Subject: Small FPV racing quadcopter, 2,000 a year

Hello,

Our club-racing customers want a ready-built quadcopter that they fly by radio while watching its live picture in goggles. They race in sports halls and on short grass, damp at times, but never in rain. It should be of the 120 mm class, measured diagonally from motor to motor. We expect to sell 2,000 a year.

Without battery it should weigh no more than 90 g. It carries a two- or three-cell lithium battery of up to 50 g and 12.6 V, with an XT30 plug. All rotors together should hold a thrust of four times the flying weight, and a single rotor should reach 2.3 N in a burst. Without battery but with propellers on, it must fit a case compartment of 170 x 170 mm, 55 mm deep.

Pilots buy spares everywhere, so please keep to the trade's sizes:
- propellers on a 1.5 mm shaft, with two M2 screws 5 mm apart
- motor feet with four M2 on a 9 mm circle
- electronics on four M2 in a 20 x 20 mm square
- cameras 19 mm wide, with one M2 pivot on each side

The pilot sets the camera anywhere from level to 30 degrees up. Video is analogue on 5.8 GHz, steering on 2.4 GHz. Propellers must come off at the field with one hex key. Crashes are normal, and a tumble from 2 m onto grass should not end the day.

Parts and labour should stay under 75 euros, including the share of any tooling.

The maker is a mid-sized producer of small electromechanical goods. It has moulding, presswork, machining, sheet metal, winding and circuit assembly in house or close by, and regular suppliers for castings, printed parts, heat treatment, plating and catalogue items.

Regards,
Purchasing, model sports

The designer's answer:

**What four times the weight means**

At the brief's limits the aircraft weighs 90 + 50 = 140 g, or 1.37 N. Four times that is 5.5 N, so each rotor must hold 1.37 N. The burst of 2.3 N is the load case for everything between propeller and frame. In flight these forces are small. Crashes decide the frame, and 2 m of fall at 140 g is about 2.7 J.

**Rotors that clear the nose**

The camera bay is 19 mm wide inside. With a 3 mm plate on each side, the cage is 25 mm wide. A square X of 120 mm diagonal puts the motors 84.9 mm apart both ways. A 63.5 mm (2.5 inch) propeller then strikes the cage's front edge, which is 31.4 mm from the motor's axis at blade height. I set the arms at 42 degrees to the cross axis instead. The motors stand 89.2 mm apart across and 80.3 mm lengthwise, and the edge moves out to about 32.9 mm. The tips pass it by about 1.2 mm. A 3 inch propeller, with a radius of 38.1 mm, doesn't fit. A 2 inch one sweeps only 64% of the area.

**A frame from flat sheet**

One 3 mm X plate carries everything. Two 3 mm side plates, three standoffs and a 1 mm top plate form the cage. A moulded canopy would need its own tool, while flat plates need only a router program.

For the sheet I weigh carbon fibre against phenolic laminate. Carbon costs more, wears cutters and shields the aerials, but it is much stronger in a crash, and that decides for it. The program lists phenolic laminate as its stand-in. In flight the arm's root sees about 6 MPa (2.3 N x 35 mm on a section of about 9 x 3 mm). A 2 mm plate would save weight but keep only 44% of the bending strength, so I stay at 3 mm.

The side plates stand in the X plate on tabs. Screws from below run into nuts bonded in pockets, so the laminate needs no thread.

**A motor for 12 mN m**

Each propeller sits directly on a brushless outrunner with an 11 mm stator, nearly 6 mm high. At 6000 rpm/V it gives 1.59 mN m per ampere: 12 mN m at 7.5 A and 20 mN m at 13 A. I estimate 1.4 N and 2.3 N of thrust from these. A 4 mm stack would hold two thirds of the torque, so about 3.7 N in all against the 5.5 N needed.

Seventeen laminations of 0.35 mm make the stack as drawn. Steel 0.2 mm thick would run cooler but take thirty.

Two 1.5 x 4 x 2 mm ball bearings sit 8.2 mm apart between centres in the base's tube. The rotor's pull goes through the bell top's press fit, the shaft, an E-clip and a shim into the lower bearing, whose outer ring bears against a land. Torque goes from the magnet ring through the bell top to the propeller screws, and the shaft carries almost none of it. The magnets clear the stator by 0.2 mm.

**Three boards under an arch**

Speed controller, flight controller and video transmitter are stacked on the 20 mm square. Side by side they would need about 70 mm of length, and camera and receiver need length too. Nylon spacers of 3, 4 and 4 mm set the heights. The boards are up to 25 mm wide, so they pass under an arch in each side plate. The stack screws end 0.6 mm below it.

The speed controller lies lowest, next to the motor and battery leads. A bridge loses about 1.2 W at 13 A (13² x 7 milliohms). The battery current is held to 30 A, the plug's peak, so all four motors can't have their burst at once.

**Camera, aerials and leads**

The camera's moulded holder is clamped between the side plates by two M2 screws. Wave washers pressed 0.2 mm put 12 N on each joint, and keep up most of it as the plastic settles. A peg in a curved slot ends the tilt at 0 and 35 degrees.

The video aerial leaves above the top plate. Upright it would reach 62 mm, too high for the case, so it leans back and ends at 48 mm. Its cable is tied to the rear standoff, so no pull reaches the socket. The receiver is taped to the tail, with its aerial pointing rearward.

Motor leads lie along the arms, each set under one tie. The battery leads are tied flat on the tail. Camera and lights have plugs, with slack in their looms.

**How the pieces are made**

- Plates: routed from sheet. Joints get reliefs of about 1 mm at their inside corners.
- Standoffs, motor bases and bell tops: turned from aluminium 6061-T6 and anodised, with milling for the motor parts.
- Rotor rings: turned from mild steel tube.
- Laminations: stamped. At 136,000 a year or more a progressive die pays.
- Shafts: headed from stainless 420 wire, grooved, hardened and ground.
- Propellers: moulded in PA6, which flows well into thin blades. The trailing edge stays 0.45 mm thick, measured upright, so that it fills.
- Lens holder: moulded in PC-ABS, then tapped.
- Boards: FR4, assembled by reflow, then coated with acrylic lacquer. Solder pads, plug contacts, the buzzer's opening and the image sensor are masked.

Bearings, magnets, clips, lens, connectors, receiver, aerial and fasteners are catalogue parts.

**Assembly and service**

The strap is threaded first, then the finished motors are screwed on from below. The stack is built up on its four screws, with the leads soldered as it grows. Each joint is brushed with the boards' lacquer before the next piece covers it, and again after a repair. The cage is put together with its camera, held over the stack, plugged in, lowered into its slots and screwed from below.

Propellers come off with two screws. Changing a motor is slower. Its leads end under the flight controller, so the cage and the upper boards must come off first, and the ties on the arm and on the aerial's cable be cut.

**Check against the brief**

- Diagonal 120 mm: met, with motors 89.2 x 80.3 mm apart.
- Mass up to 90 g: not shown yet. The program's 78 g without battery rests on phenolic plates and bare boards. Carbon adds about 3 g (15 cm³ x 0.2 g/cm³), and the boards' components must be weighed before release.
- Battery up to 50 g, 12.6 V, XT30: met. It is strapped underneath on pads 2.5 mm thick, clear of the 1.3 mm screw heads.
- Thrust four times the weight: to be tested. The estimate is 5.6 N against 1.37 N at the brief's limits, or 4.1 times. Two cells need their own test, as they cut the unloaded speed to 44,400 rpm (6000 x 7.4 V); if thrust falls short there, the winding must change. The motors' heat counts too, and thinner laminations would lower it. The test must also show that in the air of flight the speed controller stays cool enough not to throttle this back.
- Burst of 2.3 N from one rotor: to be tested.
- Case 170 x 170 x 55 mm: met, about 153 x 147 x 48 mm over propellers and aerials.
- Trade sizes for propeller, motor foot, boards and camera: met, with a 1.5 mm shaft and M2 threads 5 mm apart, M2 on 9 mm, M2 on 20 x 20 mm, and 19 mm between M2 pivots.
- Tilt from level to 30 degrees: met, 0 to 35.
- Video and steering link: range to be tested.
- Propellers off with one key: met, both screws take 1.5 mm.
- Tumble from 2 m: to be tested.
- Damp grass: to be tested. The boards stand open in the cage, where water could bridge bare joints, so boards and joints are to be lacquered, which the program doesn't list yet. The plugs' contacts stay bare, and the test in the damp must include them.
- 75 euros: not costed. Routed plates and catalogue parts serve it, but parts, labour and the tools' share at 2,000 a year must be priced before release.

These weak spots stay open until the range and tumble tests:
- Carbon plates shade the aerials in some directions. If range falls short, the aerials must stand further off.
- The lens stands up to 5 mm ahead of the cage and takes frontal knocks. If it breaks, its pivot must move back.
- The side plate narrows to about 3 mm over the stack's rear corner. A crack there calls for a higher upper edge.
- A bent blade can touch the cage across its 1.2 mm gap. If one does, the cage's front edge must be cut back.

Not accepted without a safeguard: the speed controller relies on the air of flight, its temperature there is untested, and at full throttle on a bench, where it must not be run, it could burn a hand or catch fire. A thermistor among its bridges, which isn't in the model yet, must therefore let it throttle all four motors back by itself when hot, as far as hovering. There each motor takes about 1.8 A, and a bridge loses only about 0.02 W (1.8² x 7 milliohms). The temperature limit must be found by test before release.

design.py (build123d, millimetres) builds the pieces and their assembly, and ends with product, the parts list, where each made piece names the folder of its shop programs. Its other words: bodies: what moves as one, the first standing still; joins: how the copies of a body hold; joints: a tree, each at 0 in the pose drawn; holds_by: the pair that keeps a setting, or hand, or load; flexible: thin and springy; stops: copies that meet at the end of a range; cables: drawn only; order: each copy with the way it comes from, and how far; show: about six seconds of the product at work; beside: lies by the product; in_place: wound, tied or threaded where it sits; yearly: how many are made in a year; spec: the ratings, loads, sizes and flows of such a product; drives: what moves each axis; tools: tool points with their payload; balances: it walks, flies, swims or balances. Part 1 of 2:

FILE: design.py
import math
from itertools import pairwise

from build123d import *


# ---- X plate. Heights in the airframe count from its underside; the nose points to -y.
WHEELBASE = 120
ARM_ANGLE = 42  # between each arm and x
PLATE_T = 3
FLOOR_GAP = 3.5  # the aircraft stands on the heads of its cable ties
M2 = 2
M2_PITCH = 0.4
M2_CLEAR = 2.2
# Half a motor pad, from its tip to the arm's neck: along the arm from the motor's axis, across it, corner radius.
PAD = [(4.7, 0, 6), (6.7, 3.9, 0.6), (4.2, 6.3, 0.6), (-0.3, 4.6, 4), (-3.4, 6.7, 1.5), (-7.5, 3.6, 6)]
NOSE = [(4.6, -27.7, 1.5), (7.8, -31.8, 1.5), (12.6, -31.8, 2.5), (15.3, -29.2, 2)]  # x, y, corner radius
ROOTS = {-1: [(17, -25.4, 1.5), (15.6, -12, 10)], 1: [(15.6, 21.5, 3), (15.6, 8.5, 10)]}  # front and rear arm: at the crotch, at the waist
TAIL_HALF, TAIL_END = 12.5, 43
TAIL = [(15.6, 28.5, 2), (TAIL_HALF, 30.8, 1.5), (TAIL_HALF, TAIL_END, 1.5)]
CLIP_RELIEF = 4.2  # under each shaft's end
STRAP_X, STRAP_SLOT = 7.5, (2, 12.5)
PLATE_WINDOWS = [(0, 0, 7, 13), (0, -18, 11, 9)]  # x, y, width, length
WINDOW_R = 2
RELIEF = 1  # drilled at the inside corners of joints
NUT_RELIEF = 1.1  # it goes into the nut pocket's side walls, and leaves the ledges whole
SLOT_PLAY, SHEET_PLAY = 0.1, 0.2  # round a nut, and round a tab of sheet whose thickness varies by 0.1
BATTERY_PAD, BATTERY_PAD_Y = (15, 6, 2.5), 10  # they keep the battery off the screw heads

# ---- Cage
CAGE_W = 19  # inside: the micro camera standard
SIDE_T = 3
SIDE_X = (CAGE_W + SIDE_T) / 2
ARCH_Y, ARCH_Z = 13.6, 20.6  # over the stack
# The side plate's edge from toe to heel: y, z
SIDE_EDGE = [(-31.5, PLATE_T, 0), (-33.4, 17.7, 0.5), (-30, 28.9, 0.5), (-22.6, 31.2, 0.6), (-22, 32.4, 0.3), (-17, 31.8, 3),
             (-3.6, 28.8, 0.6), (-3, 29.4, 0.3), (14, 23.3, 3), (29, 18, 2), (32, 11, 3), (32, PLATE_T, 0)]
SIDE_WINDOW = [(-24.5, 11.5, 1), (-17, 11.5, 1), (-17, 18.5, 1), (-22.5, 18.5, 1)]
FOOT_TAB_Y, FOOT_TAB_L, FOOT_TAB_H = 26.5, 4, 2.8  # tabs through the X plate
FOOT_SCREW_Y, FOOT_NUT_Z, FOOT_SLOT_TOP = 18.5, 5.3, 9  # a screw from below into a nut that is bonded in its pocket
NUT_AF, NUT_H = 4, 1.6
STANDOFFS = [(-19, 28.1), (-1, 25.3), (17.6, 18.2)]  # y, z
STANDOFF_D, STANDOFF_EDGE, STANDOFF_THREAD, STANDOFF_BORE = 5, 0.2, 4.5, 1.6
KNURL_PITS, KNURL_RINGS, KNURL_PITCH, KNURL_PIT, KNURL_DEPTH = 9, 23, 0.75, (1.3, 1.3), 0.15  # each ring of pits is turned half a pit from the last
TOP_AT, TOP_SLOPE, TOP_L, TOP_T = (-9, 27.6), 15, 10, 1
TOP_HOLES = [(0, 5), (-6.2, 3.5), (6.2, 3.5)]  # x, diameter
TOP_TAB_W, TOP_TAB_L = 4, 2.8

# ---- Motor, size 1106. Heights count from the face that stands on the arm.
MOTOR_D = 14.2
MOTOR_PCD = 9  # four M2 on a 9 mm circle: the standard foot of 11xx motors
FOOT_W, FOOT_H, SCALLOP_R = 3.6, 2, 2.5
GUARD_H, GUARD_T = 2.9, 1  # the bridge between the inboard feet, which keeps the leads off the rotor
LEAD_WAY_H, LEAD_WAY_D, LEAD_WAY_AT = 1.6, 8, 9  # the round undercut that the leads leave by
LEAD_WINDOW, LEAD_WINDOW_AT = (4.2, 2.6), 4.7
SHOULDER_D, STATOR_Z, TUBE_D, TUBE_TOP, TUBE_BORE = 6, 3.7, 5, 10.2, 3.3
TUBE_FLAT = 2.3  # from the axis: it clocks the laminations
BEARING_BORE, BEARING_D, BEARING_W, BEARING_EDGE, SEAT_D = 1.5, 4, 2, 0.1, 3.99  # 681X
INNER_RING_D, OUTER_RING_BORE, BALL_PCD, BALL_D, BALLS, SHIELD_BORE, SHIELD_T = 2.3, 3.3, 2.8, 0.7, 7, 2.5, 0.1
LEAD_IN = 0.1
GLUE_LINE, INSULATION = 0.02, 0.1
STATOR_D, STATOR_BORE, YOKE_D, TEETH, TOOTH_W, SHOE_AT, SLOT_MOUTH = 11, TUBE_D + 2 * GLUE_LINE, 6.4, 9, 1, 4.9, 0.8
LAMINA_T, LAMINAS = 0.35, 17
COIL = [(YOKE_D / 2 + INSULATION, 2.1, 0.55), (SHOE_AT - INSULATION, 3.1, 0.85)]  # radius, width over the turns, height of the end turns
RING_Z, RING_H, RING_BORE = 3.2, 8.2, 13.2
POLES, MAGNET_ARC, MAGNET_H, AIR_GAP = 12, 24, 6.5, 0.2
RIB_H, RIB_PLAY = 0.6, 0.25  # ribs on the bell's spigot space the magnets, with so many degrees to spare at each side
LIP_Z = RING_Z + RING_H
LIP_H, BELL_TOP, CROWN_D, SPOKE_END_D = 0.5, 13.5, 10, 13.8
RING_PRESS, SHAFT_PRESS, SHAFT_PLAY = 0.03, 0.02, 0.01  # the shaft slides in its bearings
SPIGOT_D, SPIGOT_H, SPIGOT_BORE, BELL_UNDER = RING_BORE + RING_PRESS, 1.5, 12, 11.3
SPOKE_W, SPOKE_SLOT, SPOKE_SLOT_FROM, VENT_D, VENT_APEX_R, VENT_CORNER_R = 4.2, 1.4, 4.3, 11.8, 1.5, 0.55
PROP_PCD, PROP_SHAFT = 5, 1.5  # M2 threads 5 mm apart round a 1.5 mm shaft: the standard T-mount
SHAFT_TIP, SHAFT_END = 16.5, -1.3
COLLAR_D = 2  # the shaft's seat in the bell is as large as the smallest reamer
FLANGE_D = 2.7  # the bell is pressed down to it, and it stands on the upper bearing's inner ring
SHIM_D, SHIM_T = 2.4, 0.2  # the shim sets the end play
CLIP_GROOVE, CLIP_D, CLIP_T, CLIP_PLAY = 1.2, 3.2, 0.3, 0.1  # DIN 6799 size 1.2
GROOVE_W, CLIP_Z = 0.5, -SHIM_T - CLIP_T - CLIP_PLAY  # the groove is as wide as the thinnest blade
CORNERS = [(-1, 1), (-1, -1), (1, 1), (1, -1)]  # motors 1 to 4: rear right, front right, rear left, front left; the aircraft's right is -x
BELL_TURNS = [28, -15, 52, -15]

# ---- Propeller 2540
PROP_D, PROP_PITCH, BLADES, STEEPEST = 63.5, 101.6, 3, 40
PROP_HUB_D, PROP_HUB_H, PROP_HOLE, BLADE_FILLET, DRAFT = 9, 5, M2_CLEAR, 0.3, 1
PROP_BORE, PROP_LEAD_IN = PROP_SHAFT - 0.02, 0.3  # pushed onto the shaft, which centres it
AEROFOIL = [(0.05, 0.6), (0.3, 1), (0.65, 0.85)]  # share of the chord behind the round nose, share of the thickness
TRAILING_EDGE = 0.45  # upright: as thin as the mould fills
# Radius, chord, thickness, camber, height of the leading edge
BLADE = [(3.7, 4.2, 1.4, 0.1, 4), (8, 6.2, 1.2, 0.2, 4.4), (13, 8, 1, 0.4, 4.6), (18, 8.6, 0.9, 0.5, 4.7),
         (23, 8.4, 0.8, 0.5, 4.8), (28, 6.8, 0.75, 0.3, 4.8), (PROP_D / 2 - 0.05, 3, 0.7, 0.1, 4.6)]
ROW_AT, ROW_PITCH, ROW_SCREWS = (-65, -112), 38, [(7, -15), (12, -15)]

STACK_PITCH = 20  # four M2 on the standard 20 x 20 square
SPACER_D, LOW_SPACER, HIGH_SPACER = 4, 3, 4
ESC_SIZE, ESC_T, ESC_EAR = 23, 1.6, 2.4
FC_SIZE, FC_T = 25, 1
VTX_SIZE, VTX_T = 24, 1
ESC_Z = PLATE_T + LOW_SPACER
FC_Z = ESC_Z + ESC_T + HIGH_SPACER
VTX_Z = FC_Z + FC_T + HIGH_SPACER
PHASE_X, PHASE_PITCH, PHASE_HOLE = 10.3, 2.75, 1.3
PHASE_YS = [PHASE_PITCH * k for k in (2.5, 1.5, 0.5)]  # motor pads of each corner
BATTERY_PADS, BATTERY_HOLE = [(-2, 9.7), (6.2, 9.7)], 2  # plus, minus
CAP_D, CAP_L, CAP_PITCH, CAP_WIRE, CAP_HOLE, CAP_PADS = 6.3, 8, 2.5, 0.5, 0.7, (-5.6, 10.2)
CAP_TAPE = (5, 7, 0.5)  # the capacitor lies on it, and cannot ring on its legs
CAP_AT = (-4, 14, PLATE_T + CAP_TAPE[2] + CAP_D / 2)
HEADER_AT, HEADER_PINS, HEADER_PITCH, HEADER_PIN, HEADER_HOLE, HEADER_W, HEADER_H = (-3, -10.2), 6, 1.27, 0.4, 0.65, 2, 1
HEADER_REACH, HEADER_SOCKET_H, PIN_TAIL = 2.3, 2.2, 0.4  # the spacers set the boards' distance, and the pins never bottom
LOOM_AT, LOOM_HOLE = 11.2, 0.6
CAMERA_PADS = [(x, -LOOM_AT) for x in (6.4, 4.8, 3.2)]  # on the flight controller: 5 V, ground, video
VIDEO_PADS, VTX_PAD_X = [(-LOOM_AT, y) for y in (-2.4, -0.8, 0.8, 2.4)], -10.8  # battery, ground, video, control
LIGHT_PADS = [(x, LOOM_AT) for x in (2.6, 4, 5.4, 6.8)]  # 5 V, ground, light data, buzzer
RECEIVER_PADS = [(-x, y) for x, y in LIGHT_PADS[1:]]  # 5 V, ground, serial
UFL_AT, UFL_BASE, UFL_D, UFL_H, UFL_PLUG_D, UFL_PLUG_H, UFL_TAIL, COAX_UP = (-4, -7.5), (2.6, 2.6, 0.35), 2, 1.25, 2.8, 2.3, 3.5, 1.6

# ---- Camera. Heights count along the lens from the front of its board.
PIVOT, TILT, TILT_RANGE = (-28, 16.8), 30, (0, 35)
CAMERA_SIZE, CAMERA_T, CAMERA_R = (18.6, 19), 1, 0.8
HOLDER_W, HOLDER_L, HOLDER_H, HOLDER_WALL, HOLDER_FILLET, EAR_W = 14, 12.8, 4.4, 1, 0.3, 3.4
SENSOR_ROOM = (10.6, 10.8)  # leaves two diameters of thread to each pivot screw
LUG_AT, LUG_D = 7.6, 3.4
LUG_PILOT, LUG_PILOT_DEPTH, LUG_HOLE = 1.1, 3.6, 1.6
BARREL_D, BARREL_TOP, LENS_THREAD, LENS_PITCH = 10, 7.5, 8, 0.5  # the M8 x 0.5 board lens mount
LENS_BACK, LENS_NECK, LENS_FRONT, LENS_D, LENS_RIM_D, GLASS_D = 3.6, 8.5, 11.5, 9.6, 7.7, 5
GLASS_BOTTOM, GLASS_TOP, GLASS_LIP = 4.2, 10.7, 0.4  # the elements are one body
IRIS_AT, IRIS_D, IRIS_T = 9, 1.6, 0.4  # the stop between the front and the rear elements
PEG, PEG_OUT, PEG_SLOT = 2.4, 1.8, 3.4  # the tilt stop: a square peg in a slot as wide as its diagonal
SOCKET_Y = -6.3
WAVE_D, WAVE_T, WAVE_FREE, WAVE_H = 5, 0.15, 0.7, 0.5  # pressed 0.2 under each pivot screw, it keeps the tilt's friction as the plastic settles

# ---- Plugs of camera and lights: JST SH, 6.3 high when mated
SH_PITCH, SH_T, SH_H, SH_MATED, SH_PLUG_L, SH_NOSE_T, SH_GRIP = 1, 2.9, 4.2, 6.3, 5, 1.9, 0.04

# ---- Tail, leads and antenna
LIGHT_AT, LIGHT_H, LIGHT_T, LIGHT_TAB_W, LIGHT_TAB_L = (27.2, 12.8), 10.4, 1, 4, 2.8
LIGHT_SOCKET = (4.9, -1)  # its mouth, on the board
RECEIVER, RECEIVER_AT, TAPE = (12, 21.5, 3.5), (-3, 34), (10, 16, 0.5)  # it peels off the tail from behind
AERIAL_D, AERIAL_L, AERIAL_DROOP = 1.2, 31, 10  # a quarter wave at 2.4 GHz, clear of frame and propellers
STRAP_W, STRAP_T, STRAP_HALF, STRAP_DROP = 10, 1, 14, 3.2
XT30, XT30_Y, XT30_PITCH = (10.2, 13.7, 5.2), 56, 5  # the standard XT30
PHASE_WIRE, POWER_WIRE, SIGNAL_WIRE, COAX = 1.2, 2.2, 0.8, 1.8
SLEEVE, SLEEVE_T, SLEEVE_FROM, SLEEVE_L = (4.3, 1.9), 0.3, 7.3, 8  # shrunk onto three leads side by side
TIE_W, TIE_T, TIE_HEAD, TIE_HEAD_R = 2, 0.8, (3.2, 3.2), 1.2
TIE_BITE = 0.1  # how far a tie is drawn into the lead that it grips
TIE_AT = {-1: 19.5, 1: 12}  # front and rear arm: from the neck
LEADS_RISE = 24  # from the neck: here the motor leads leave the arm
POWER_X, TAIL_TIE_Y, TIE_SLOT = 6.6, 37, (1.2, 3.2)  # the battery leads lie together on the tail, and are tied through two slots
TIE_SLOT_XS = [POWER_X + side * (POWER_WIRE + TIE_SLOT[0] / 2 - TIE_BITE) for side in (-1, 1)]
COAX_TIE_ANGLE, COAX_BEND = 28, 5.5  # the coax loops back to the rear standoff, and is tied along it so far above its front
ANTENNA_AT, ANTENNA_RISE, ANTENNA_LEAN = (2.2, 4, 34.2), 23, 7
ANTENNA = [(1.3, 0), (2.15, 1.5), (2.15, 9.5), (1.3, 12), (1.3, 23.5), (0.8, 24)]  # radius, length

BUTTON_HEAD, CAP_HEAD = (3.5, 1.3, 0.9, 1.3), (3.8, 2, 0.2, 1.5)  # diameter, height, crown, key
MOTOR_SCREW_L, SIDE_SCREW_L, PIVOT_SCREW_L, PROP_SCREW_L, CAGE_SCREW_L, STACK_SCREW_L = 5, 6, 8, 7, 8, 20
HOLDER_SCREW = (1.4, 4, 2.7, 1.16, 0.45)  # diameter, length and pan head


# ---- Places worked out from the sizes
def cos(degrees):
    return math.cos(math.radians(degrees))


def sin(degrees):
    return math.sin(math.radians(degrees))


def on_arm(corner, along, across=0, z=0):
    """A point of an arm, from its motor's axis; across counts toward the nose or tail."""
    reach = WHEELBASE / 2 + along
    return Vector(corner[0] * (reach * cos(ARM_ANGLE) - across * sin(ARM_ANGLE)), corner[1] * (reach * sin(ARM_ANGLE) + across * cos(ARM_ANGLE)), z)


def arm_section(corner):
    """Where the tie goes round an arm: the middle of its underside, the way inboard, and its width."""
    necks = [on_arm(corner, PAD[-1][0], side * PAD[-1][1]) for side in (1, -1)]
    edges = [(Vector(corner[0] * x, y) - neck).normalized() for (x, y, _), neck in zip(ROOTS[corner[1]], necks)]
    inboard = (edges[0] + edges[1]).normalized()
    middle = on_arm(corner, PAD[-1][0])
    a, b = (neck + edge * ((TIE_AT[corner[1]] - (neck - middle).dot(inboard)) / edge.dot(inboard)) for neck, edge in zip(necks, edges))
    return (a + b) / 2, inboard, (a - b).length + 2 * SLOT_PLAY


def peg_angle(tilt):
    """Direction from the camera's pivot to its peg, in the side plate."""
    return 90 - tilt - math.degrees(math.atan2((HOLDER_H - PEG) / 2, LUG_AT))


AIRFRAME = Pos(0, 0, FLOOR_GAP)
FROM_BELOW = Rot(180, 0, 0)
MOTORS = [AIRFRAME * Pos(on_arm(c, 0, 0, PLATE_T)) * Rot(0, 0, math.degrees(math.atan2(c[1] * sin(ARM_ANGLE), c[0] * cos(ARM_ANGLE)))) for c in CORNERS]
BELLS = [AIRFRAME * Pos(on_arm(c, 0, 0, PLATE_T)) * Rot(0, 0, turn) for c, turn in zip(CORNERS, BELL_TURNS)]
MOTOR_HOLES = [(MOTOR_PCD / 2 * cos(a), MOTOR_PCD / 2 * sin(a)) for a in (45, 135, 225, 315)]
BEARING_ZS = (0, TUBE_TOP - BEARING_W)
STACK_HOLES = [(sx * STACK_PITCH / 2, sy * STACK_PITCH / 2) for sx, sy in CORNERS]
FOOT_SCREWS = [(sx * SIDE_X, sy * FOOT_SCREW_Y) for sx, sy in CORNERS]
HEADER_XS = [(k - (HEADER_PINS - 1) / 2) * HEADER_PITCH for k in range(HEADER_PINS)]
LUGS = [(-LUG_AT, LUG_AT), (LUG_AT, -LUG_AT)]
CAMERA = AIRFRAME * Pos(0, *PIVOT) * Rot(90 - TILT, 0, 0) * Pos(0, 0, -HOLDER_H / 2)
CAMERA_BACK = CAMERA * Pos(0, SOCKET_Y, -CAMERA_T) * FROM_BELOW
LIGHT = AIRFRAME * Pos(0, *LIGHT_AT) * Rot(-90, 0, 0)
LIGHT_FRONT = LIGHT * Pos(LIGHT_SOCKET[0], LIGHT_SOCKET[1] + SH_H, -SH_T / 2) * Rot(90, 0, 0)
ANTENNA_WAY = Vector(sin(ANTENNA_LEAN) * cos(ANTENNA_RISE), cos(ANTENNA_LEAN) * cos(ANTENNA_RISE), sin(ANTENNA_RISE))
COAX_TIED = Vector(0, -cos(COAX_TIE_ANGLE), sin(COAX_TIE_ANGLE)) * (STANDOFF_D + COAX) / 2  # from the rear standoff's axis
ON_BASE = (Align.CENTER, Align.CENTER, Align.MIN)


def rounded_outline(corners):
    """A flat shape through corners (x, y, radius)."""
    points, bends = [Vector(x, y) for x, y, _ in corners], []
    for k, (corner, (_, _, radius)) in enumerate(zip(points, corners)):
        back, on = ((points[(k + step) % len(points)] - corner).normalized() for step in (-1, 1))
        leg = radius / math.tan(math.acos(back.dot(on)) / 2)
        bends.append((corner + back * leg, corner + on * leg, -back, radius))
    with BuildSketch(mode=Mode.PRIVATE) as shape:
        with BuildLine():
            for (start, end, way, radius), following in zip(bends, bends[1:] + bends[:1]):
                if radius:
                    TangentArc(start, end, tangent=way)
                Line(end, following[0])
        make_face()
    face = shape.sketch.face()
    return face if face.normal_at().Z > 0 else -face


def joint_slot(width, length, play):
    """A slot for a square tab, with a drilled relief in each corner."""
    with BuildSketch(mode=Mode.PRIVATE) as slot:
        Rectangle(width + play, length + play)
        with GridLocations(width + play, length + play, 2, 2):
            Circle(RELIEF / 2)
    return slot.sketch


def nut_pocket():
    """Its ledge lies on y = 0; its round upper corners begin above the nut."""
    with BuildSketch(mode=Mode.PRIVATE) as pocket:
        RectangleRounded(NUT_AF + SLOT_PLAY, NUT_H + SLOT_PLAY + NUT_RELIEF / 2, NUT_RELIEF / 2, align=(Align.CENTER, Align.MIN))
        SlotOverall(NUT_AF + SLOT_PLAY + NUT_RELIEF, NUT_RELIEF, align=(Align.CENTER, Align.MIN))
    return pocket.sketch


# ---- Frame
def make_x_plate():
    arms = {}
    for end in (-1, 1):
        pad = PAD[::-1] + [(along, -across, radius) for along, across, radius in PAD[1:]]
        arms[end] = [ROOTS[end][0], *[(on_arm((1, end), u, v).X, on_arm((1, end), u, v).Y, radius) for u, v, radius in pad], ROOTS[end][1]]
    half = NOSE + arms[-1] + arms[1][::-1] + TAIL
    outline = rounded_outline(half + [(-x, y, radius) for x, y, radius in half[::-1]])
    slot = joint_slot(SIDE_T, FOOT_TAB_L, SHEET_PLAY)
    motor_holes = [on_arm(c, *hole) for c in CORNERS for hole in MOTOR_HOLES]
    with BuildPart() as plate:
        with BuildSketch():
            add(outline)
            with Locations(*motor_holes, *STACK_HOLES, *FOOT_SCREWS):
                Circle(M2_CLEAR / 2, mode=Mode.SUBTRACT)
            with Locations(*[on_arm(c, 0) for c in CORNERS]):
                Circle(CLIP_RELIEF / 2, mode=Mode.SUBTRACT)
            with GridLocations(2 * SIDE_X, 2 * FOOT_TAB_Y, 2, 2):
                add(slot, mode=Mode.SUBTRACT)
            with GridLocations(2 * STRAP_X, 1, 2, 1):
                SlotOverall(STRAP_SLOT[1], STRAP_SLOT[0], rotation=90, mode=Mode.SUBTRACT)
            with Locations(*[(x, TAIL_TIE_Y) for x in TIE_SLOT_XS]):
                SlotOverall(TIE_SLOT[1], TIE_SLOT[0], rotation=90, mode=Mode.SUBTRACT)
            for x, y, width, length in PLATE_WINDOWS:
                with Locations((x, y)):
                    RectangleRounded(width, length, WINDOW_R, mode=Mode.SUBTRACT)
        extrude(amount=PLATE_T)
    return plate.part


def make_side_plate():
    """Lies flat: its x is the aircraft's y, its y the aircraft's z."""
    arch = [(ARCH_Y, PLATE_T, 0), (ARCH_Y, ARCH_Z, 1.5), (-ARCH_Y, ARCH_Z, 1.5), (-ARCH_Y, PLATE_T, 0)]
    outline, window, pocket = rounded_outline(SIDE_EDGE + arch), rounded_outline(SIDE_WINDOW), nut_pocket()
    peg_radius = math.hypot(LUG_AT, (HOLDER_H - PEG) / 2)
    peg_way = Edge.make_circle(peg_radius, Plane((*PIVOT, 0)), peg_angle(TILT_RANGE[1]), peg_angle(TILT_RANGE[0]))
    with BuildPart() as side:
        with BuildSketch():
            add(outline)
            for end in (-1, 1):
                with Locations((end * FOOT_TAB_Y, PLATE_T)):
                    Rectangle(FOOT_TAB_L, 2 * FOOT_TAB_H)
                    with GridLocations(FOOT_TAB_L, 1, 2, 1):
                        Circle(RELIEF / 2, mode=Mode.SUBTRACT)
                with Locations((end * FOOT_SCREW_Y, FOOT_SLOT_TOP / 2)):
                    SlotOverall(FOOT_SLOT_TOP, M2_CLEAR, rotation=90, mode=Mode.SUBTRACT)
                with Locations((end * FOOT_SCREW_Y, FOOT_NUT_Z)):
                    add(pocket, mode=Mode.SUBTRACT)
            add(window, mode=Mode.SUBTRACT)
            with Locations(PIVOT, *STANDOFFS):
                Circle(M2_CLEAR / 2, mode=Mode.SUBTRACT)
            SlotArc(peg_way, PEG_SLOT, mode=Mode.SUBTRACT)
            with Locations(TOP_AT):
                SlotCenterToCenter(TOP_TAB_W, TOP_T + SHEET_PLAY, rotation=-TOP_SLOPE, mode=Mode.SUBTRACT)
            with Locations((LIGHT_AT[0] + LIGHT_T / 2, LIGHT_AT[1])):
                SlotCenterToCenter(LIGHT_TAB_W, LIGHT_T + SHEET_PLAY, rotation=90, mode=Mode.SUBTRACT)
        extrude(amount=SIDE_T)
    return side.part


def cross_piece(length, tab_width, tab_length):
    """The outline of a plate that spans the cage, with a tab into each side plate."""
    with BuildSketch(mode=Mode.PRIVATE) as shape:
        RectangleRounded(CAGE_W - SHEET_PLAY, length, 0.5)
        Rectangle(CAGE_W + 2 * tab_length, tab_width)
        with GridLocations(CAGE_W - SHEET_PLAY, tab_width + RELIEF, 2, 2):
            Circle(RELIEF / 2 + 0.05, mode=Mode.SUBTRACT)
    return shape.sketch


def make_top_plate():
    outline = cross_piece(TOP_L, TOP_TAB_W, TOP_TAB_L)
    with BuildPart() as top:
        with BuildSketch():
            add(outline)
            for x, diameter in TOP_HOLES:
                with Locations((x, 0)):
                    Circle(diameter / 2, mode=Mode.SUBTRACT)
        extrude(amount=TOP_T)
    return top.part


def make_standoff():
    """Knurled from end to end, and tapped M2 at both."""
    along, across = KNURL_PIT
    with BuildPart() as pit:
        with BuildSketch(Plane.YZ.offset(STANDOFF_D / 2)):
            Polygon((across / 2, 0), (0, along / 2), (-across / 2, 0), (0, -along / 2), align=None)
        loft([pit.pending_faces[0], Vertex(STANDOFF_D / 2 - KNURL_DEPTH, 0, 0)])
    rings = [Pos(0, 0, CAGE_W / 2 + (k - KNURL_RINGS // 2) * KNURL_PITCH) * Rot(0, 0, k * 180 / KNURL_PITS) for k in range(KNURL_RINGS)]
    with BuildPart() as standoff:
        Cylinder(STANDOFF_D / 2, CAGE_W, align=ON_BASE)
        chamfer(standoff.edges().filter_by(GeomType.CIRCLE), STANDOFF_EDGE)
        with Locations(*rings), PolarLocations(0, KNURL_PITS):
            add(pit.part, mode=Mode.SUBTRACT)
        Cylinder(STANDOFF_BORE / 2, CAGE_W, align=ON_BASE, mode=Mode.SUBTRACT)
        with Locations((0, 0, 0), (0, 0, CAGE_W - STANDOFF_THREAD)):
            Cylinder(M2 / 2, STANDOFF_THREAD, align=ON_BASE, mode=Mode.SUBTRACT)
    return standoff.part


# ---- Motor
def base_openings():
    """What is cut right through round the base's feet: three scallops, two round tips, and the window for the leads toward -x."""
    edge, far = FOOT_W / 2, MOTOR_D
    scallop = rounded_outline([(edge, edge, SCALLOP_R), (far, edge, 0), (far, far, 0), (edge, far, 0)])
    with BuildSketch(mode=Mode.PRIVATE) as openings:
        with PolarLocations(MOTOR_PCD / 2, 2, -45, 180):
            Rectangle(far / 2, 2 * FOOT_W, align=(Align.MIN, Align.CENTER))
            Circle(edge, mode=Mode.SUBTRACT)
        with PolarLocations(0, 3, -135, 270):
            add(scallop)
        with Locations((-LEAD_WINDOW_AT, 0)):
            SlotOverall(*LEAD_WINDOW, rotation=90)
    return openings.sketch


def make_motor_base():
    bore, seat, tube, shoulder, rim = TUBE_BORE / 2, SEAT_D / 2, TUBE_D / 2, SHOULDER_D / 2, MOTOR_D / 2
    openings = base_openings()
    with BuildPart() as base:
        with BuildSketch(Plane.XZ):
            Polygon((seat + LEAD_IN, 0), (rim, 0), (rim, GUARD_H), (rim - GUARD_T, GUARD_H), (rim - GUARD_T, FOOT_H), (shoulder, FOOT_H), (shoulder, STATOR_Z),
                    (tube, STATOR_Z), (tube, TUBE_TOP - LEAD_IN), (tube - LEAD_IN, TUBE_TOP), (seat + LEAD_IN, TUBE_TOP), (seat, TUBE_TOP - LEAD_IN),
                    (seat, BEARING_ZS[1]), (bore, BEARING_ZS[1]), (bore, BEARING_W), (seat, BEARING_W), (seat, LEAD_IN), align=None)
        revolve(axis=Axis.Z)
        with BuildSketch(Plane.XY.offset(FOOT_H)):  # the wall stays on the inboard side only
            Circle(MOTOR_D)
            Circle(rim - 2 * GUARD_T, mode=Mode.SUBTRACT)
            Polygon((0, 0), (-MOTOR_D, MOTOR_D), (-MOTOR_D, -MOTOR_D), align=None, mode=Mode.SUBTRACT)
        extrude(amount=GUARD_H, mode=Mode.SUBTRACT)
        extrude(openings, amount=GUARD_H, mode=Mode.SUBTRACT)
        with Locations((-LEAD_WAY_AT, 0)):
            Cylinder(LEAD_WAY_D / 2, LEAD_WAY_H, align=ON_BASE, mode=Mode.SUBTRACT)
        with Locations((TUBE_FLAT, 0, STATOR_Z)):
            Box(TUBE_D, TUBE_D, TUBE_TOP, align=(Align.MIN, Align.CENTER, Align.MIN), mode=Mode.SUBTRACT)
        with Locations(*MOTOR_HOLES):
            Cylinder(M2 / 2, FOOT_H, align=ON_BASE, mode=Mode.SUBTRACT)
    return base.part


def stator_slot():
    """One slot, between the tooth on +x and the next: x, y, corner radius."""
    pitch, yoke = 360 / TEETH, YOKE_D / 2
    root = math.sqrt(yoke**2 - (TOOTH_W / 2) ** 2)
    lip = (SHOE_AT * sin(pitch / 2) - SLOT_MOUTH / 2) / cos(pitch / 2)
    side = [(root, TOOTH_W / 2, 0.2), (SHOE_AT, TOOTH_W / 2, 0.2), (SHOE_AT, lip, 0.1), (SHOE_AT + cos(pitch / 2), lip + sin(pitch / 2), 0)]
    return side + [(x * cos(pitch) + y * sin(pitch), x * sin(pitch) - y * cos(pitch), radius) for x, y, radius in side[::-1]]


def stator_section():
    slot = rounded_outline(stator_slot())
    with BuildSketch(mode=Mode.PRIVATE) as section:
        Circle(STATOR_D / 2)
        with PolarLocations(0, TEETH, 180):
            add(slot, mode=Mode.SUBTRACT)
    return section.sketch


def stator_bore():
    with BuildSketch(mode=Mode.PRIVATE) as bore:
        Circle(STATOR_BORE / 2)
        split(bisect_by=Plane.YZ.offset(TUBE_FLAT + GLUE_LINE), keep=Keep.BOTTOM)
    return bore.sketch


def make_lamination():
    section, bore = stator_section(), stator_bore()
    with BuildPart() as lamination:
        with BuildSketch():
            add(section)
            add(bore, mode=Mode.SUBTRACT)
        extrude(amount=LAMINA_T)
    return lamination.part


def make_slot_insulation():
    """The coat on the pack's slots and ends, wherever the wire lies."""
    section, stack = stator_section(), LAMINAS * LAMINA_T
    with BuildPart() as coat:
        with BuildSketch(Plane.XY.offset(-INSULATION)):
            add(section)
            offset(amount=INSULATION)
            Circle(SHOE_AT + 2 * INSULATION, mode=Mode.INTERSECT)
            Circle(SHOULDER_D / 2 + GLUE_LINE, mode=Mode.SUBTRACT)
        extrude(amount=stack + 2 * INSULATION)
        extrude(section, amount=stack, mode=Mode.SUBTRACT)
    return coat.part


def bundle():
    """The three leads of a motor, as they lie in their sleeve: across the arm, height."""
    return [(k * (PHASE_WIRE + 0.03), SLEEVE[1] / 2) for k in (1, 0, -1)]


def make_winding():
    """Nine coils, the cross-overs that join them, and the three ends that the leads are soldered to."""
    # The turns are one body
    stack, middle = LAMINAS * LAMINA_T, STATOR_Z + LAMINAS * LAMINA_T / 2
    with BuildPart() as coil:
        for radius, width, end_turns in COIL:
            with BuildSketch(Plane.YZ.offset(radius)):
                RectangleRounded(width, stack + 2 * end_turns, 1.2 * end_turns)
        loft()
        Box(STATOR_D, TOOTH_W + 2 * INSULATION, stack + 2 * INSULATION, mode=Mode.SUBTRACT)
    with BuildPart() as winding:
        with Locations((0, 0, middle)), PolarLocations(0, TEETH, 180):
            add(coil.part)
        with Locations((0, 0, STATOR_Z - 0.55)):
            Torus(COIL[0][0] + 0.6, 0.25)
        for across, height in bundle():
            with Locations((-COIL[1][0] + 0.45, across, height)):
                Cylinder(0.2, STATOR_Z - 0.2 - height, align=ON_BASE)
    return winding.part


def ring(bore, diameter, height, edge=0):
    with BuildPart() as part:
        Cylinder(diameter / 2, height, align=ON_BASE)
        Cylinder(bore / 2, height, align=ON_BASE, mode=Mode.SUBTRACT)
        if edge:
            chamfer(part.edges().filter_by(GeomType.CIRCLE), edge)
    return part.part


def make_bearing_outer_ring():
    """With its race and both shields."""
    with BuildPart() as outer:
        with BuildSketch(Plane.XZ):
            with Locations((OUTER_RING_BORE / 2, 0)):
                Rectangle((BEARING_D - OUTER_RING_BORE) / 2, BEARING_W, align=Align.MIN)
            with Locations((SHIELD_BORE / 2, SHIELD_T), (SHIELD_BORE / 2, BEARING_W - 2 * SHIELD_T)):
                Rectangle((OUTER_RING_BORE - SHIELD_BORE) / 2, SHIELD_T, align=Align.MIN)
            with Locations((BALL_PCD / 2, BEARING_W / 2)):
                Circle(BALL_D / 2 + 0.01, mode=Mode.SUBTRACT)
        revolve(axis=Axis.Z)
        chamfer(outer.edges().filter_by(GeomType.CIRCLE).group_by(SortBy.RADIUS)[-1], BEARING_EDGE)
    return outer.part


def make_bearing_inner_ring():
    """With its balls."""
    with BuildPart() as inner:
        Cylinder(INNER_RING_D / 2, BEARING_W, align=ON_BASE)
        Cylinder(BEARING_BORE / 2, BEARING_W, align=ON_BASE, mode=Mode.SUBTRACT)
        with Locations((0, 0, BEARING_W / 2)), PolarLocations(BALL_PCD / 2, BALLS, 180 / BALLS / 2):
            Sphere(BALL_D / 2)
    return inner.part


def bell_openings():
    """The four gaps between the double spokes, and the slot in each: open outward, as they are above the lip."""
    edge, far = SPOKE_W / 2, MOTOR_D
    gap = rounded_outline([(edge, edge, VENT_APEX_R), (far, edge, 0), (far, far, 0), (edge, far, 0)])
    with BuildSketch(mode=Mode.PRIVATE) as openings:
        with PolarLocations(0, 4):
            add(gap)
        with PolarLocations(SPOKE_SLOT_FROM + far / 4, 4):
            SlotOverall(far / 2, SPOKE_SLOT)
    return openings.sketch


def bell_vents():
    """The same openings inside the rim, where they go right through."""
    openings = bell_openings()
    with BuildSketch(mode=Mode.PRIVATE) as vents:
        add(openings)
        Circle(VENT_D / 2, mode=Mode.INTERSECT)
        fillet([v for v in vents.vertices() if abs(Vector(v).length - VENT_D / 2) < 0.01 and min(abs(v.X), abs(v.Y)) > 0.01], VENT_CORNER_R)
    return vents.sketch


def magnet_pocket():
    """Between two ribs of the spigot; its magnet begins on +x."""
    near, far, first, last = SPIGOT_BORE / 2 - 1.5, SPIGOT_D / 2 + 1.5, -RIB_PLAY, MAGNET_ARC + RIB_PLAY
    return rounded_outline([(radius * cos(angle), radius * sin(angle), 0) for radius, angle in ((near, first), (far, first), (far, last), (near, last))])


def make_bell_top():
    seat, spigot, rim, spigot_end = COLLAR_D / 2, SPIGOT_D / 2, MOTOR_D / 2, LIP_Z - SPIGOT_H - RIB_H
    openings, vents, pocket = bell_openings(), bell_vents(), magnet_pocket()
    with BuildPart() as bell:
        with BuildSketch(Plane.XZ):
            Polygon((seat + LEAD_IN, BELL_UNDER), (SPIGOT_BORE / 2, BELL_UNDER), (SPIGOT_BORE / 2, spigot_end), (spigot - LEAD_IN, spigot_end), (spigot, spigot_end + 2 * LEAD_IN),
                    (spigot, LIP_Z), (rim, LIP_Z), (rim, LIP_Z + LIP_H), (SPOKE_END_D / 2, LIP_Z + LIP_H), (CROWN_D / 2, BELL_TOP), (seat, BELL_TOP), (seat, BELL_UNDER + LEAD_IN), align=None)
        revolve(axis=Axis.Z)
        extrude(Pos(0, 0, LIP_Z + LIP_H) * openings, amount=BELL_TOP, mode=Mode.SUBTRACT)
        extrude(vents, amount=BELL_TOP, mode=Mode.SUBTRACT)
        with BuildSketch(Plane.XY.offset(spigot_end)):
            with PolarLocations(0, POLES):
                add(pocket)
        extrude(amount=RIB_H, mode=Mode.SUBTRACT)
        with PolarLocations(PROP_PCD / 2, 4):
            Cylinder(M2 / 2, BELL_TOP, align=ON_BASE, mode=Mode.SUBTRACT)
    return bell.part


def make_rotor_ring():
    with BuildPart() as rotor_ring:
        Cylinder(MOTOR_D / 2, RING_H, align=ON_BASE)
        Cylinder(RING_BORE / 2, RING_H, align=ON_BASE, mode=Mode.SUBTRACT)
        chamfer(rotor_ring.edges().group_by(Axis.Z)[-1].sort_by(SortBy.RADIUS)[0], LEAD_IN)
    return rotor_ring.part


def make_magnet():
    inside, outside = STATOR_D / 2 + AIR_GAP, RING_BORE / 2 - GLUE_LINE
    with BuildPart() as magnet:
        with BuildSketch(Plane.XZ):
            with Locations((inside, 0)):
                Rectangle(outside - inside, MAGNET_H, align=Align.MIN)
        revolve(axis=Axis.Z, revolution_arc=MAGNET_ARC)
    return magnet.part


def make_shaft():
    journal, flange, collar, tip, groove = (BEARING_BORE - SHAFT_PLAY) / 2, FLANGE_D / 2, (COLLAR_D + SHAFT_PRESS) / 2, PROP_SHAFT / 2, CLIP_GROOVE / 2
    with BuildPart() as shaft:
        with BuildSketch(Plane.XZ):
            Polygon((0, SHAFT_END), (journal - LEAD_IN, SHAFT_END), (journal, SHAFT_END + LEAD_IN), (journal, CLIP_Z), (groove, CLIP_Z), (groove, CLIP_Z + GROOVE_W), (journal, CLIP_Z + GROOVE_W),
                    (journal, TUBE_TOP), (flange, TUBE_TOP), (flange, BELL_UNDER), (collar, BELL_UNDER), (collar, BELL_TOP - 2 * LEAD_IN), (collar - LEAD_IN, BELL_TOP), (tip, BELL_TOP),
                    (tip, SHAFT_TIP - LEAD_IN), (tip - LEAD_IN, SHAFT_TIP), (0, SHAFT_TIP), align=None)
        revolve(axis=Axis.Z)
    return shaft.part


def make_shim():
    return ring(BEARING_BORE + 0.05, SHIM_D, SHIM_T)


def make_shaft_clip():
    with BuildPart() as clip:
        with BuildSketch():
            Circle(CLIP_D / 2)
            Circle(CLIP_GROOVE / 2, mode=Mode.SUBTRACT)
            Polygon((0, -0.5), (0.5, -0.5), (CLIP_D / 2, -0.9), (CLIP_D / 2, 0.9), (0.5, 0.5), (0, 0.5), align=None, mode=Mode.SUBTRACT)
        extrude(amount=CLIP_T)
    return clip.part


# ---- Propellers
def blade_line(radius, chord, thickness, camber, top):
    """Leading edge, middle and trailing edge of a blade's mean line, and its upright thickness in the middle."""
    angle = min(STEEPEST, math.degrees(math.atan(PROP_PITCH / (2 * math.pi * radius))))
    half, drop = chord / 2 * cos(angle), chord * sin(angle)
    return [Vector(radius, half, top), Vector(radius, 0, top - drop / 2 + camber / cos(angle)), Vector(radius, -half, top - drop)], thickness / cos(angle)


def blade_section(*row):
    line, thickness = blade_line(*row)
    mean, half = Edge.make_three_point_arc(*line), [*[(along, share * thickness / 2) for along, share in AEROFOIL], (1, TRAILING_EDGE / 2)]
    stations = [(along, -rise) for along, rise in half[::-1]] + [(0, 0)] + half
    skin = Edge.make_spline([mean @ along + Vector(0, 0, rise) for along, rise in stations], parameters=[math.copysign(math.sqrt(along), rise) for along, rise in stations])
    return Face(Wire([skin, Edge.make_line(skin @ 1, skin @ 0)]))


def make_anticlockwise_propeller():
    with BuildPart() as blade:
        loft([blade_section(*row) for row in BLADE])
    with BuildPart() as propeller:
        with BuildSketch():
            Circle(PROP_HUB_D / 2)
        extrude(amount=PROP_HUB_H, taper=DRAFT)
        with PolarLocations(0, BLADES, 90):
            add(blade.part)
        fillet(propeller.edges(Select.NEW), BLADE_FILLET)
        Cylinder(PROP_BORE / 2, PROP_HUB_H, align=ON_BASE, mode=Mode.SUBTRACT)
        Cone(PROP_BORE / 2 + PROP_LEAD_IN, PROP_BORE / 2, PROP_LEAD_IN, align=ON_BASE, mode=Mode.SUBTRACT)
        with PolarLocations(PROP_PCD / 2, 2):
            Cylinder(PROP_HOLE / 2, PROP_HUB_H, align=ON_BASE, mode=Mode.SUBTRACT)
    return propeller.part


def make_clockwise_propeller():
    other_hand = make_anticlockwise_propeller()
    with BuildPart() as propeller:
        add(other_hand)
        mirror(about=Plane.YZ, mode=Mode.REPLACE)
    return propeller.part


# ---- Boards
def stack_board(size, thickness, ear=0, holes=()):
    with BuildPart() as board:
        with BuildSketch() as outline:
            RectangleRounded(size, size, (size - STACK_PITCH) / 2)
            with Locations(*STACK_HOLES):
                if ear:
                    Circle(ear)
                    fillet([v for v in outline.vertices() if abs(max(abs(v.X), abs(v.Y)) - size / 2) < 0.01], 1)
                Circle(M2_CLEAR / 2, mode=Mode.SUBTRACT)
            for x, y, diameter in holes:
                with Locations((x, y)):
                    Circle(diameter / 2, mode=Mode.SUBTRACT)
        extrude(amount=thickness)
    return board.part


HEADER_HOLES = [(HEADER_AT[0] + x, HEADER_AT[1], HEADER_HOLE) for x in HEADER_XS]
CAP_HOLES = [(CAP_PADS[0] + side * CAP_PITCH / 2, CAP_PADS[1], CAP_HOLE) for side in (-1, 1)]


def make_speed_controller():
    lead_holes = [(sx * PHASE_X, sy * y, PHASE_HOLE) for sx, sy in CORNERS for y in PHASE_YS] + [(x, y, BATTERY_HOLE) for x, y in BATTERY_PADS]
    return stack_board(ESC_SIZE, ESC_T, ESC_EAR, HEADER_HOLES + CAP_HOLES + lead_holes)


def make_flight_controller():
    loom_holes = [(x, y, LOOM_HOLE) for x, y in CAMERA_PADS + VIDEO_PADS + LIGHT_PADS + RECEIVER_PADS]
    return stack_board(FC_SIZE, FC_T, holes=HEADER_HOLES + loom_holes)


def make_video_transmitter():
    return stack_board(VTX_SIZE, VTX_T)


def make_camera_board():
    with BuildPart() as board:
        with BuildSketch():
            RectangleRounded(*CAMERA_SIZE, CAMERA_R)
            with Locations(*LUGS):
                Circle(LUG_HOLE / 2, mode=Mode.SUBTRACT)
        extrude(amount=CAMERA_T)
    return board.part


def make_light_board():
    outline = cross_piece(LIGHT_H, LIGHT_TAB_W, LIGHT_TAB_L)
    with BuildPart() as board:
        extrude(outline, amount=LIGHT_T)
    return board.part


def make_stack_header():
    with BuildPart() as header:
        Box(HEADER_PINS * HEADER_PITCH, HEADER_W, HEADER_H, align=ON_BASE)
        with Locations(*[(x, 0, -ESC_T - PIN_TAIL) for x in HEADER_XS]):
            Box(HEADER_PIN, HEADER_PIN, PIN_TAIL + ESC_T + HEADER_H + HEADER_REACH, align=ON_BASE)
    return header.part


def make_stack_socket():
    """Hangs under the flight controller, whose underside is z = 0."""
    with BuildPart() as socket:
        with Locations((0, 0, -HEADER_SOCKET_H)):
            Box(HEADER_PINS * HEADER_PITCH + 0.4, HEADER_W, HEADER_SOCKET_H, align=ON_BASE)
        with Locations(*[(x, 0, -HEADER_SOCKET_H) for x in HEADER_XS]):
            Box(HEADER_PIN, HEADER_PIN, HEADER_SOCKET_H - 0.3, align=ON_BASE, mode=Mode.SUBTRACT)
        with Locations(*[(x, 0, 0) for x in HEADER_XS]):
            Box(HEADER_PIN, HEADER_PIN, FC_T + PIN_TAIL, align=ON_BASE)
    return socket.part


def make_capacitor():
    """Lies along +y from its rubber seal at the origin; the legs are bent up over the board's edge and down into it."""
    rise, drop = ESC_Z + ESC_T + 1 - CAP_AT[2], ESC_Z - PIN_TAIL - CAP_AT[2]
    with BuildPart() as capacitor:
        with BuildSketch(Plane.XZ):
            Circle(CAP_D / 2)
        extrude(amount=-CAP_L)
        fillet(capacitor.edges().filter_by(GeomType.CIRCLE), 0.5)
        for x, (hole_x, hole_y, _) in zip((-CAP_PITCH / 2, CAP_PITCH / 2), CAP_HOLES):
            hole = (hole_x - CAP_AT[0], hole_y - CAP_AT[1])
            with BuildLine() as leg:
                FilletPolyline((x, 0, 0), (x, -1.3, 0), (x, -1.3, rise), (*hole, rise), (*hole, drop), radius=0.7)
            with BuildSketch(Plane((x, 0, 0), z_dir=(0, -1, 0))):
                Circle(CAP_WIRE / 2)
            sweep(path=leg.line)
    return capacitor.part


# ---- Camera
def make_lens_holder(tapped=True):
    with BuildPart() as holder:
        with BuildSketch() as outline:
            RectangleRounded(HOLDER_W, HOLDER_L, HOLDER_WALL)
            Rectangle(CAGE_W, EAR_W)
            SlotCenterToCenter(math.dist(*LUGS), LUG_D, rotation=-45)
            on_body = [v for v in outline.vertices() if abs(v.X) < HOLDER_W / 2 + 0.01 and abs(v.Y) < HOLDER_L / 2 + 0.01]
            fillet([v for v in on_body if v.X * v.Y < 0 or abs(v.Y) < EAR_W], HOLDER_WALL / 2)  # the roots of lugs and ears
        extrude(amount=HOLDER_H)
        draft(holder.faces().filter_by(Plane.XY, reverse=True), Plane.XY, DRAFT)
        with BuildSketch(Plane.XY.offset(HOLDER_H)):
            Circle(BARREL_D / 2)
        extrude(amount=BARREL_TOP - HOLDER_H, taper=DRAFT)
        with Locations((-LUG_AT - 1, LUG_AT, PEG / 2)):
            Box(CAGE_W / 2 + PEG_OUT - LUG_AT - 1, PEG, PEG, align=(Align.MAX, Align.CENTER, Align.CENTER))
        fillet(holder.edges().filter_by_position(Axis.Z, HOLDER_H, HOLDER_H).sort_by(SortBy.LENGTH)[-1], HOLDER_FILLET)
        with BuildSketch():
            RectangleRounded(*SENSOR_ROOM, HOLDER_WALL / 2)
        extrude(amount=HOLDER_H - HOLDER_WALL, taper=DRAFT, mode=Mode.SUBTRACT)
        fillet(holder.edges(Select.LAST).group_by(Axis.Z)[-1], HOLDER_FILLET)
        with Locations(*LUGS):
            Cylinder(LUG_PILOT / 2, LUG_PILOT_DEPTH, align=ON_BASE, mode=Mode.SUBTRACT)
        Cylinder((LENS_THREAD if tapped else LENS_THREAD - 1.5 * LENS_PITCH) / 2, BARREL_TOP, align=ON_BASE, mode=Mode.SUBTRACT)
        if tapped:
            with Locations((0, 0, HOLDER_H / 2)):
                Cylinder(M2 / 2, CAGE_W, rotation=(0, 90, 0), mode=Mode.SUBTRACT)
    return holder.part


def make_lens_barrel():
    thread, head, rim, glass = LENS_THREAD / 2, LENS_D / 2, LENS_RIM_D / 2, GLASS_D / 2
    with BuildPart() as barrel:
        with BuildSketch(Plane.XZ):
            Polygon((glass, LENS_BACK), (thread, LENS_BACK), (thread, LENS_NECK), (head, LENS_NECK), (head, LENS_FRONT - 0.2), (head - 0.2, LENS_FRONT),
                    (rim, LENS_FRONT), (rim - 0.2, LENS_FRONT - 0.4), (glass + 0.3, LENS_FRONT - 0.4), (glass, GLASS_TOP), (glass + GLASS_LIP, GLASS_TOP),
                    (glass + GLASS_LIP, GLASS_BOTTOM), (glass, GLASS_BOTTOM), align=None)
            with Locations((IRIS_D / 2, IRIS_AT)):
                Rectangle(glass, IRIS_T, align=Align.MIN)
        revolve(axis=Axis.Z)
    return barrel.part


def make_lens_glass():
    edge = GLASS_D / 2 + GLASS_LIP
    with BuildPart() as glass:
        with BuildSketch(Plane.XZ):
            with BuildLine():
                Polyline((0, LENS_FRONT - 0.1), (0, GLASS_BOTTOM), (edge, GLASS_BOTTOM), (edge, GLASS_TOP), (GLASS_D / 2, GLASS_TOP))
                TangentArc((0, LENS_FRONT - 0.1), (GLASS_D / 2, GLASS_TOP), tangent=(1, 0))
            make_face()
            with Locations((IRIS_D / 2, IRIS_AT)):
                Rectangle(edge, IRIS_T, align=Align.MIN, mode=Mode.SUBTRACT)
        revolve(axis=Axis.Z)
    return glass.part


def sh_socket(poles):
    with BuildPart() as socket:
        Box((poles + 2) * SH_PITCH, SH_T, SH_H, align=ON_BASE)
        with Locations((0, 0, SH_MATED - SH_PLUG_L)):
            Box((poles + 1) * SH_PITCH - SH_GRIP, SH_NOSE_T, SH_PLUG_L, align=ON_BASE, mode=Mode.SUBTRACT)
    return socket.part


def sh_plug(poles):
    with BuildPart() as plug:
        with Locations((0, 0, SH_MATED - SH_PLUG_L)):
            Box((poles + 1) * SH_PITCH, SH_NOSE_T, SH_PLUG_L, align=ON_BASE)
        with Locations((0, 0, SH_H)):
            Box((poles + 2) * SH_PITCH, SH_T - SLOT_PLAY, SH_MATED - SH_H, align=ON_BASE)
    return plug.part


def make_camera_socket():
    return sh_socket(len(CAMERA_PADS))


def make_camera_plug():
    return sh_plug(len(CAMERA_PADS))


# ---- Antenna, tail and ties
def make_antenna_socket():
    with BuildPart() as socket:
        Box(*UFL_BASE, align=ON_BASE)
        Cylinder(UFL_D / 2, UFL_H, align=ON_BASE)
    return socket.part


def make_antenna_plug():
    with BuildPart() as plug:
        with Locations((0, 0, UFL_BASE[2])):
            Cylinder(UFL_PLUG_D / 2, UFL_PLUG_H - UFL_BASE[2], align=ON_BASE)
        with BuildSketch(Plane.XZ):
            with Locations((0, COAX_UP)):
                Circle(COAX / 2 + 0.15)
        extrude(amount=UFL_TAIL)
        Cylinder(UFL_D / 2, UFL_H, align=ON_BASE, mode=Mode.SUBTRACT)
    return plug.part

def make_antenna():
    with BuildPart() as antenna:
        with BuildSketch(Plane.XZ):
            Polygon((0, 0), *ANTENNA, (0, ANTENNA[-1][1]), align=None)
        revolve(axis=Axis.Z)
        fillet([e for e in antenna.edges().filter_by(GeomType.CIRCLE) if 1 < e.center().Z < ANTENNA[-1][1] / 2 + 1], 2)
    return antenna.part


def make_receiver():
    with BuildPart() as receiver:
        Box(*RECEIVER, align=ON_BASE)
        fillet(receiver.edges().filter_by(Axis.Y), 0.8)
        with BuildSketch(Plane((0, RECEIVER[1] / 2 - AERIAL_D, RECEIVER[2] / 2), z_dir=(0, cos(AERIAL_DROOP), -sin(AERIAL_DROOP)))):
            Circle(AERIAL_D / 2)
        extrude(amount=AERIAL_D + AERIAL_L)
    return receiver.part


def sticky_pad(size):
    with BuildPart() as pad:
        Box(*size, align=ON_BASE)
    return pad.part


def make_foam_tape():
    return sticky_pad(TAPE)


def make_capacitor_tape():
    return sticky_pad(CAP_TAPE)


def make_battery_pad():
    return sticky_pad(BATTERY_PAD)


def make_light_socket():
    return sh_socket(len(LIGHT_PADS))


def make_light_plug():
    return sh_plug(len(LIGHT_PADS))


def make_battery_plug():
    """XT30 male, along +y from its solder cups; two corners are cut off as its key."""
    width, length, height = XT30
    shell = rounded_outline([(-width / 2, 0, 0.5), (width / 2 - 1.5, 0, 0.5), (width / 2, 1.5, 0.5), (width / 2, height - 1.5, 0.5), (width / 2 - 1.5, height, 0.5), (-width / 2, height, 0.5)])
    mouth = Plane.XZ.offset(-length)
    with BuildPart() as plug:
        with BuildSketch(Plane.XZ):
            add(shell)
        extrude(amount=-length)
        with BuildSketch(mouth):
            add(shell)
            offset(amount=-0.45)
            with Locations((-XT30_PITCH / 2, height / 2), (XT30_PITCH / 2, height / 2)):
                Circle(1, mode=Mode.SUBTRACT)
        extrude(amount=length / 2, mode=Mode.SUBTRACT)
    return plug.part


def make_battery_strap():
    """Over the plate's middle, down through its slots, and closed flat underneath until a battery goes in."""
    # Its overlapping ends are one loop
    slot, under = STRAP_X - STRAP_SLOT[0] / 2 + STRAP_T + 0.2, -0.05
    half = [(slot, PLATE_T + STRAP_T, 1), (slot, under, 0), (STRAP_HALF, under, 1.4), (STRAP_HALF, -STRAP_DROP, 1.4)]
    inner = [(slot - STRAP_T, PLATE_T, 0), (slot - STRAP_T, under - STRAP_T, 1), (STRAP_HALF - STRAP_T, under - STRAP_T, 0.5), (STRAP_HALF - STRAP_T, STRAP_T - STRAP_DROP, 0.5)]
    outside, inside = (rounded_outline(side + [(-x, z, radius) for x, z, radius in side[::-1]]) for side in (half, inner))
    with BuildPart() as strap:
        with BuildSketch(Plane.XZ):
            add(outside)
            add(inside, mode=Mode.SUBTRACT)
        extrude(amount=STRAP_W / 2, both=True)
    return strap.part


def make_lead_sleeve():
    with BuildPart() as sleeve:
        with BuildSketch():
            SlotOverall(*SLEEVE, rotation=90)
            offset(amount=-SLEEVE_T, mode=Mode.SUBTRACT)
        extrude(amount=SLEEVE_L)
    return sleeve.part


def cable_tie(width, shoulders):
    """Drawn tight round a plate of that width, whose underside is z = 0, and over the shoulders (x, z) of what lies on it. The head hangs under the +x edge."""
    half = [(width / 2, 0), (width / 2, PLATE_T), *shoulders]
    loop = half + [(-x, z) for x, z in half[::-1]]
    with BuildPart() as tie:
        with BuildSketch(Plane.XZ):
            Polygon(*loop, align=None)
            offset(amount=TIE_T)
            Polygon(*loop, align=None, mode=Mode.SUBTRACT)
        extrude(amount=TIE_W / 2, both=True)
        with BuildPart() as head:
            with Locations((width / 2, 0, -FLOOR_GAP)):
                Box(*TIE_HEAD, FLOOR_GAP - 0.1, align=ON_BASE)
            fillet(head.edges(), TIE_HEAD_R)
    return tie.part


def make_front_arm_tie():
    return cable_tie(arm_section((1, -1))[2], [(1.5 * PHASE_WIRE + 0.1, PLATE_T + PHASE_WIRE + 0.1)])


def make_rear_arm_tie():
    return cable_tie(arm_section((1, 1))[2], [(1.5 * PHASE_WIRE + 0.1, PLATE_T + PHASE_WIRE + 0.1)])


def make_tail_tie():
    lead = POWER_WIRE / 2 - TIE_BITE
    return cable_tie(2 * (POWER_WIRE - TIE_BITE), [(POWER_WIRE / 2 + lead * cos(a), PLATE_T + POWER_WIRE / 2 + lead * sin(a)) for a in (0, 30, 60, 90)])


def make_antenna_tie():
    """Round the rear standoff, whose axis is x, and the coax that lies along it."""
    with BuildSketch(Plane.YZ, mode=Mode.PRIVATE) as held:
        Circle(STANDOFF_D / 2)
        with Locations((COAX_TIED.Y, COAX_TIED.Z)):
            Circle(COAX / 2 - TIE_BITE)
        make_hull()
    with BuildPart() as tie:
        with BuildSketch(Plane.YZ):
            add(held.sketch_local)
            offset(amount=TIE_T)
            add(held.sketch_local, mode=Mode.SUBTRACT)
        extrude(amount=TIE_W / 2, both=True)
        with BuildPart() as head:
            with Locations(Rot(-90 - COAX_TIE_ANGLE, 0, 0) * Pos(0, 0, STANDOFF_D / 2 + 0.1)):
                Box(*TIE_HEAD, FLOOR_GAP - 0.1, align=ON_BASE)
            fillet(head.edges(), TIE_HEAD_R)
    return tie.part


# ---- Fasteners
def screw(diameter, length, head_diameter, head_height, crown, key=0):
    """The head stands on z = 0 and is rounded by crown; it has a hexagon socket of that key, or else a cross recess."""
    with BuildPart() as part:
        Cylinder(head_diameter / 2, head_height, align=ON_BASE)
        fillet(part.edges().sort_by(Axis.Z)[-1], crown)
        Cylinder(diameter / 2, length, align=(Align.CENTER, Align.CENTER, Align.MAX))
        chamfer(part.edges().sort_by(Axis.Z)[0], diameter / 10)
        with BuildSketch(Plane.XY.offset(head_height)):
            if key:
                RegularPolygon(key / 2, 6, major_radius=False)
            else:
                with PolarLocations(0, 2, 0, 180):
                    Rectangle(diameter, diameter / 4)
        extrude(amount=-0.6 * head_height, mode=Mode.SUBTRACT)
    return part.part


def make_motor_screw():
    return screw(M2, MOTOR_SCREW_L, *BUTTON_HEAD)


def make_side_screw():
    return screw(M2, SIDE_SCREW_L, *BUTTON_HEAD)


def make_pivot_screw():
    return screw(M2, PIVOT_SCREW_L, *BUTTON_HEAD)


def make_cage_screw():
    return screw(M2, CAGE_SCREW_L, *BUTTON_HEAD)


def make_stack_screw():
    return screw(M2, STACK_SCREW_L, *BUTTON_HEAD)


def make_holder_screw():
    return screw(*HOLDER_SCREW)


def make_propeller_screw():
    return screw(M2, PROP_SCREW_L, *CAP_HEAD)


def make_nut():
    with BuildPart() as nut:
        with BuildSketch():
            RegularPolygon(NUT_AF / 2, 6, major_radius=False)
            Circle(M2 / 2, mode=Mode.SUBTRACT)
        extrude(amount=NUT_H)
    return nut.part


def make_wave_washer():
    """At its free height."""
    rim = WAVE_D / 2 + 0.01
    with BuildPart() as washer:
        with BuildSketch(Plane.XZ):
            with BuildLine():
                for lift in (0, WAVE_T):
                    ThreePointArc((-rim, lift), (0, WAVE_FREE - WAVE_T + lift), (rim, lift))
                for side in (-1, 1):
                    Line((side * rim, 0), (side * rim, WAVE_T))
            make_face()
        extrude(amount=rim, both=True)
        Cylinder(WAVE_D / 2, 3 * WAVE_FREE, mode=Mode.INTERSECT)
        Cylinder(M2_CLEAR / 2, 3 * WAVE_FREE, mode=Mode.SUBTRACT)
    return washer.part


def make_low_spacer():
    return ring(M2_CLEAR, SPACER_D, LOW_SPACER, 0.1)


def make_high_spacer():
    return ring(M2_CLEAR, SPACER_D, HIGH_SPACER, 0.1)


def tie_place(corner, head_forward=True):
    middle, inboard, _ = arm_section(corner)
    across = inboard.cross(Vector(0, 0, 1))
    return AIRFRAME * Plane(middle, x_dir=across if (across.Y < 0) == head_forward else -across, z_dir=(0, 0, 1)).location


def across_cage(side, y, z):
    """On the outer face of a side plate, looking outward."""
    return AIRFRAME * Pos(side * (CAGE_W / 2 + SIDE_T), y, z) * Rot(0, side * 90, 0)


if __name__ == "__main__":
    side_plate, standoff, nut = make_side_plate(), make_standoff(), make_nut()
    motor_base, lamination, insulation, winding = make_motor_base(), make_lamination(), make_slot_insulation(), make_winding()
    outer_ring, inner_ring, shim, shaft_clip = make_bearing_outer_ring(), make_bearing_inner_ring(), make_shim(), make_shaft_clip()
    bell_top, rotor_ring, magnet, shaft = make_bell_top(), make_rotor_ring(), make_magnet(), make_shaft()
    motor_screw, side_screw, cage_screw, stack_screw = make_motor_screw(), make_side_screw(), make_cage_screw(), make_stack_screw()
    pivot_screw, holder_screw, propeller_screw, battery_pad = make_pivot_screw(), make_holder_screw(), make_propeller_screw(), make_battery_pad()
    low_spacer, high_spacer, lead_sleeve, wave_washer = make_low_spacer(), make_high_spacer(), make_lead_sleeve(), make_wave_washer()
    front_tie, rear_tie = make_front_arm_tie(), make_rear_arm_tie()
    anticlockwise, clockwise = make_anticlockwise_propeller(), make_clockwise_propeller()
    row = [Pos(ROW_AT[0] + k * ROW_PITCH, ROW_AT[1]) for k in range(4)]
    lying = Pos(0, 0, -anticlockwise.bounding_box().min.Z) * Rot(0, 0, -90)
    assembly = Compound(children=[
        AIRFRAME * make_x_plate(),  # X plate
        *[AIRFRAME * Plane.YZ.offset(x).location * side_plate for x in (-CAGE_W / 2 - SIDE_T, CAGE_W / 2)],  # Side plate
        AIRFRAME * Pos(0, *TOP_AT) * Rot(-TOP_SLOPE, 0, 0) * Pos(0, 0, -TOP_T / 2) * make_top_plate(),  # Top plate
        *[AIRFRAME * Pos(-CAGE_W / 2, y, z) * Rot(0, 90, 0) * standoff for y, z in STANDOFFS],  # Standoff
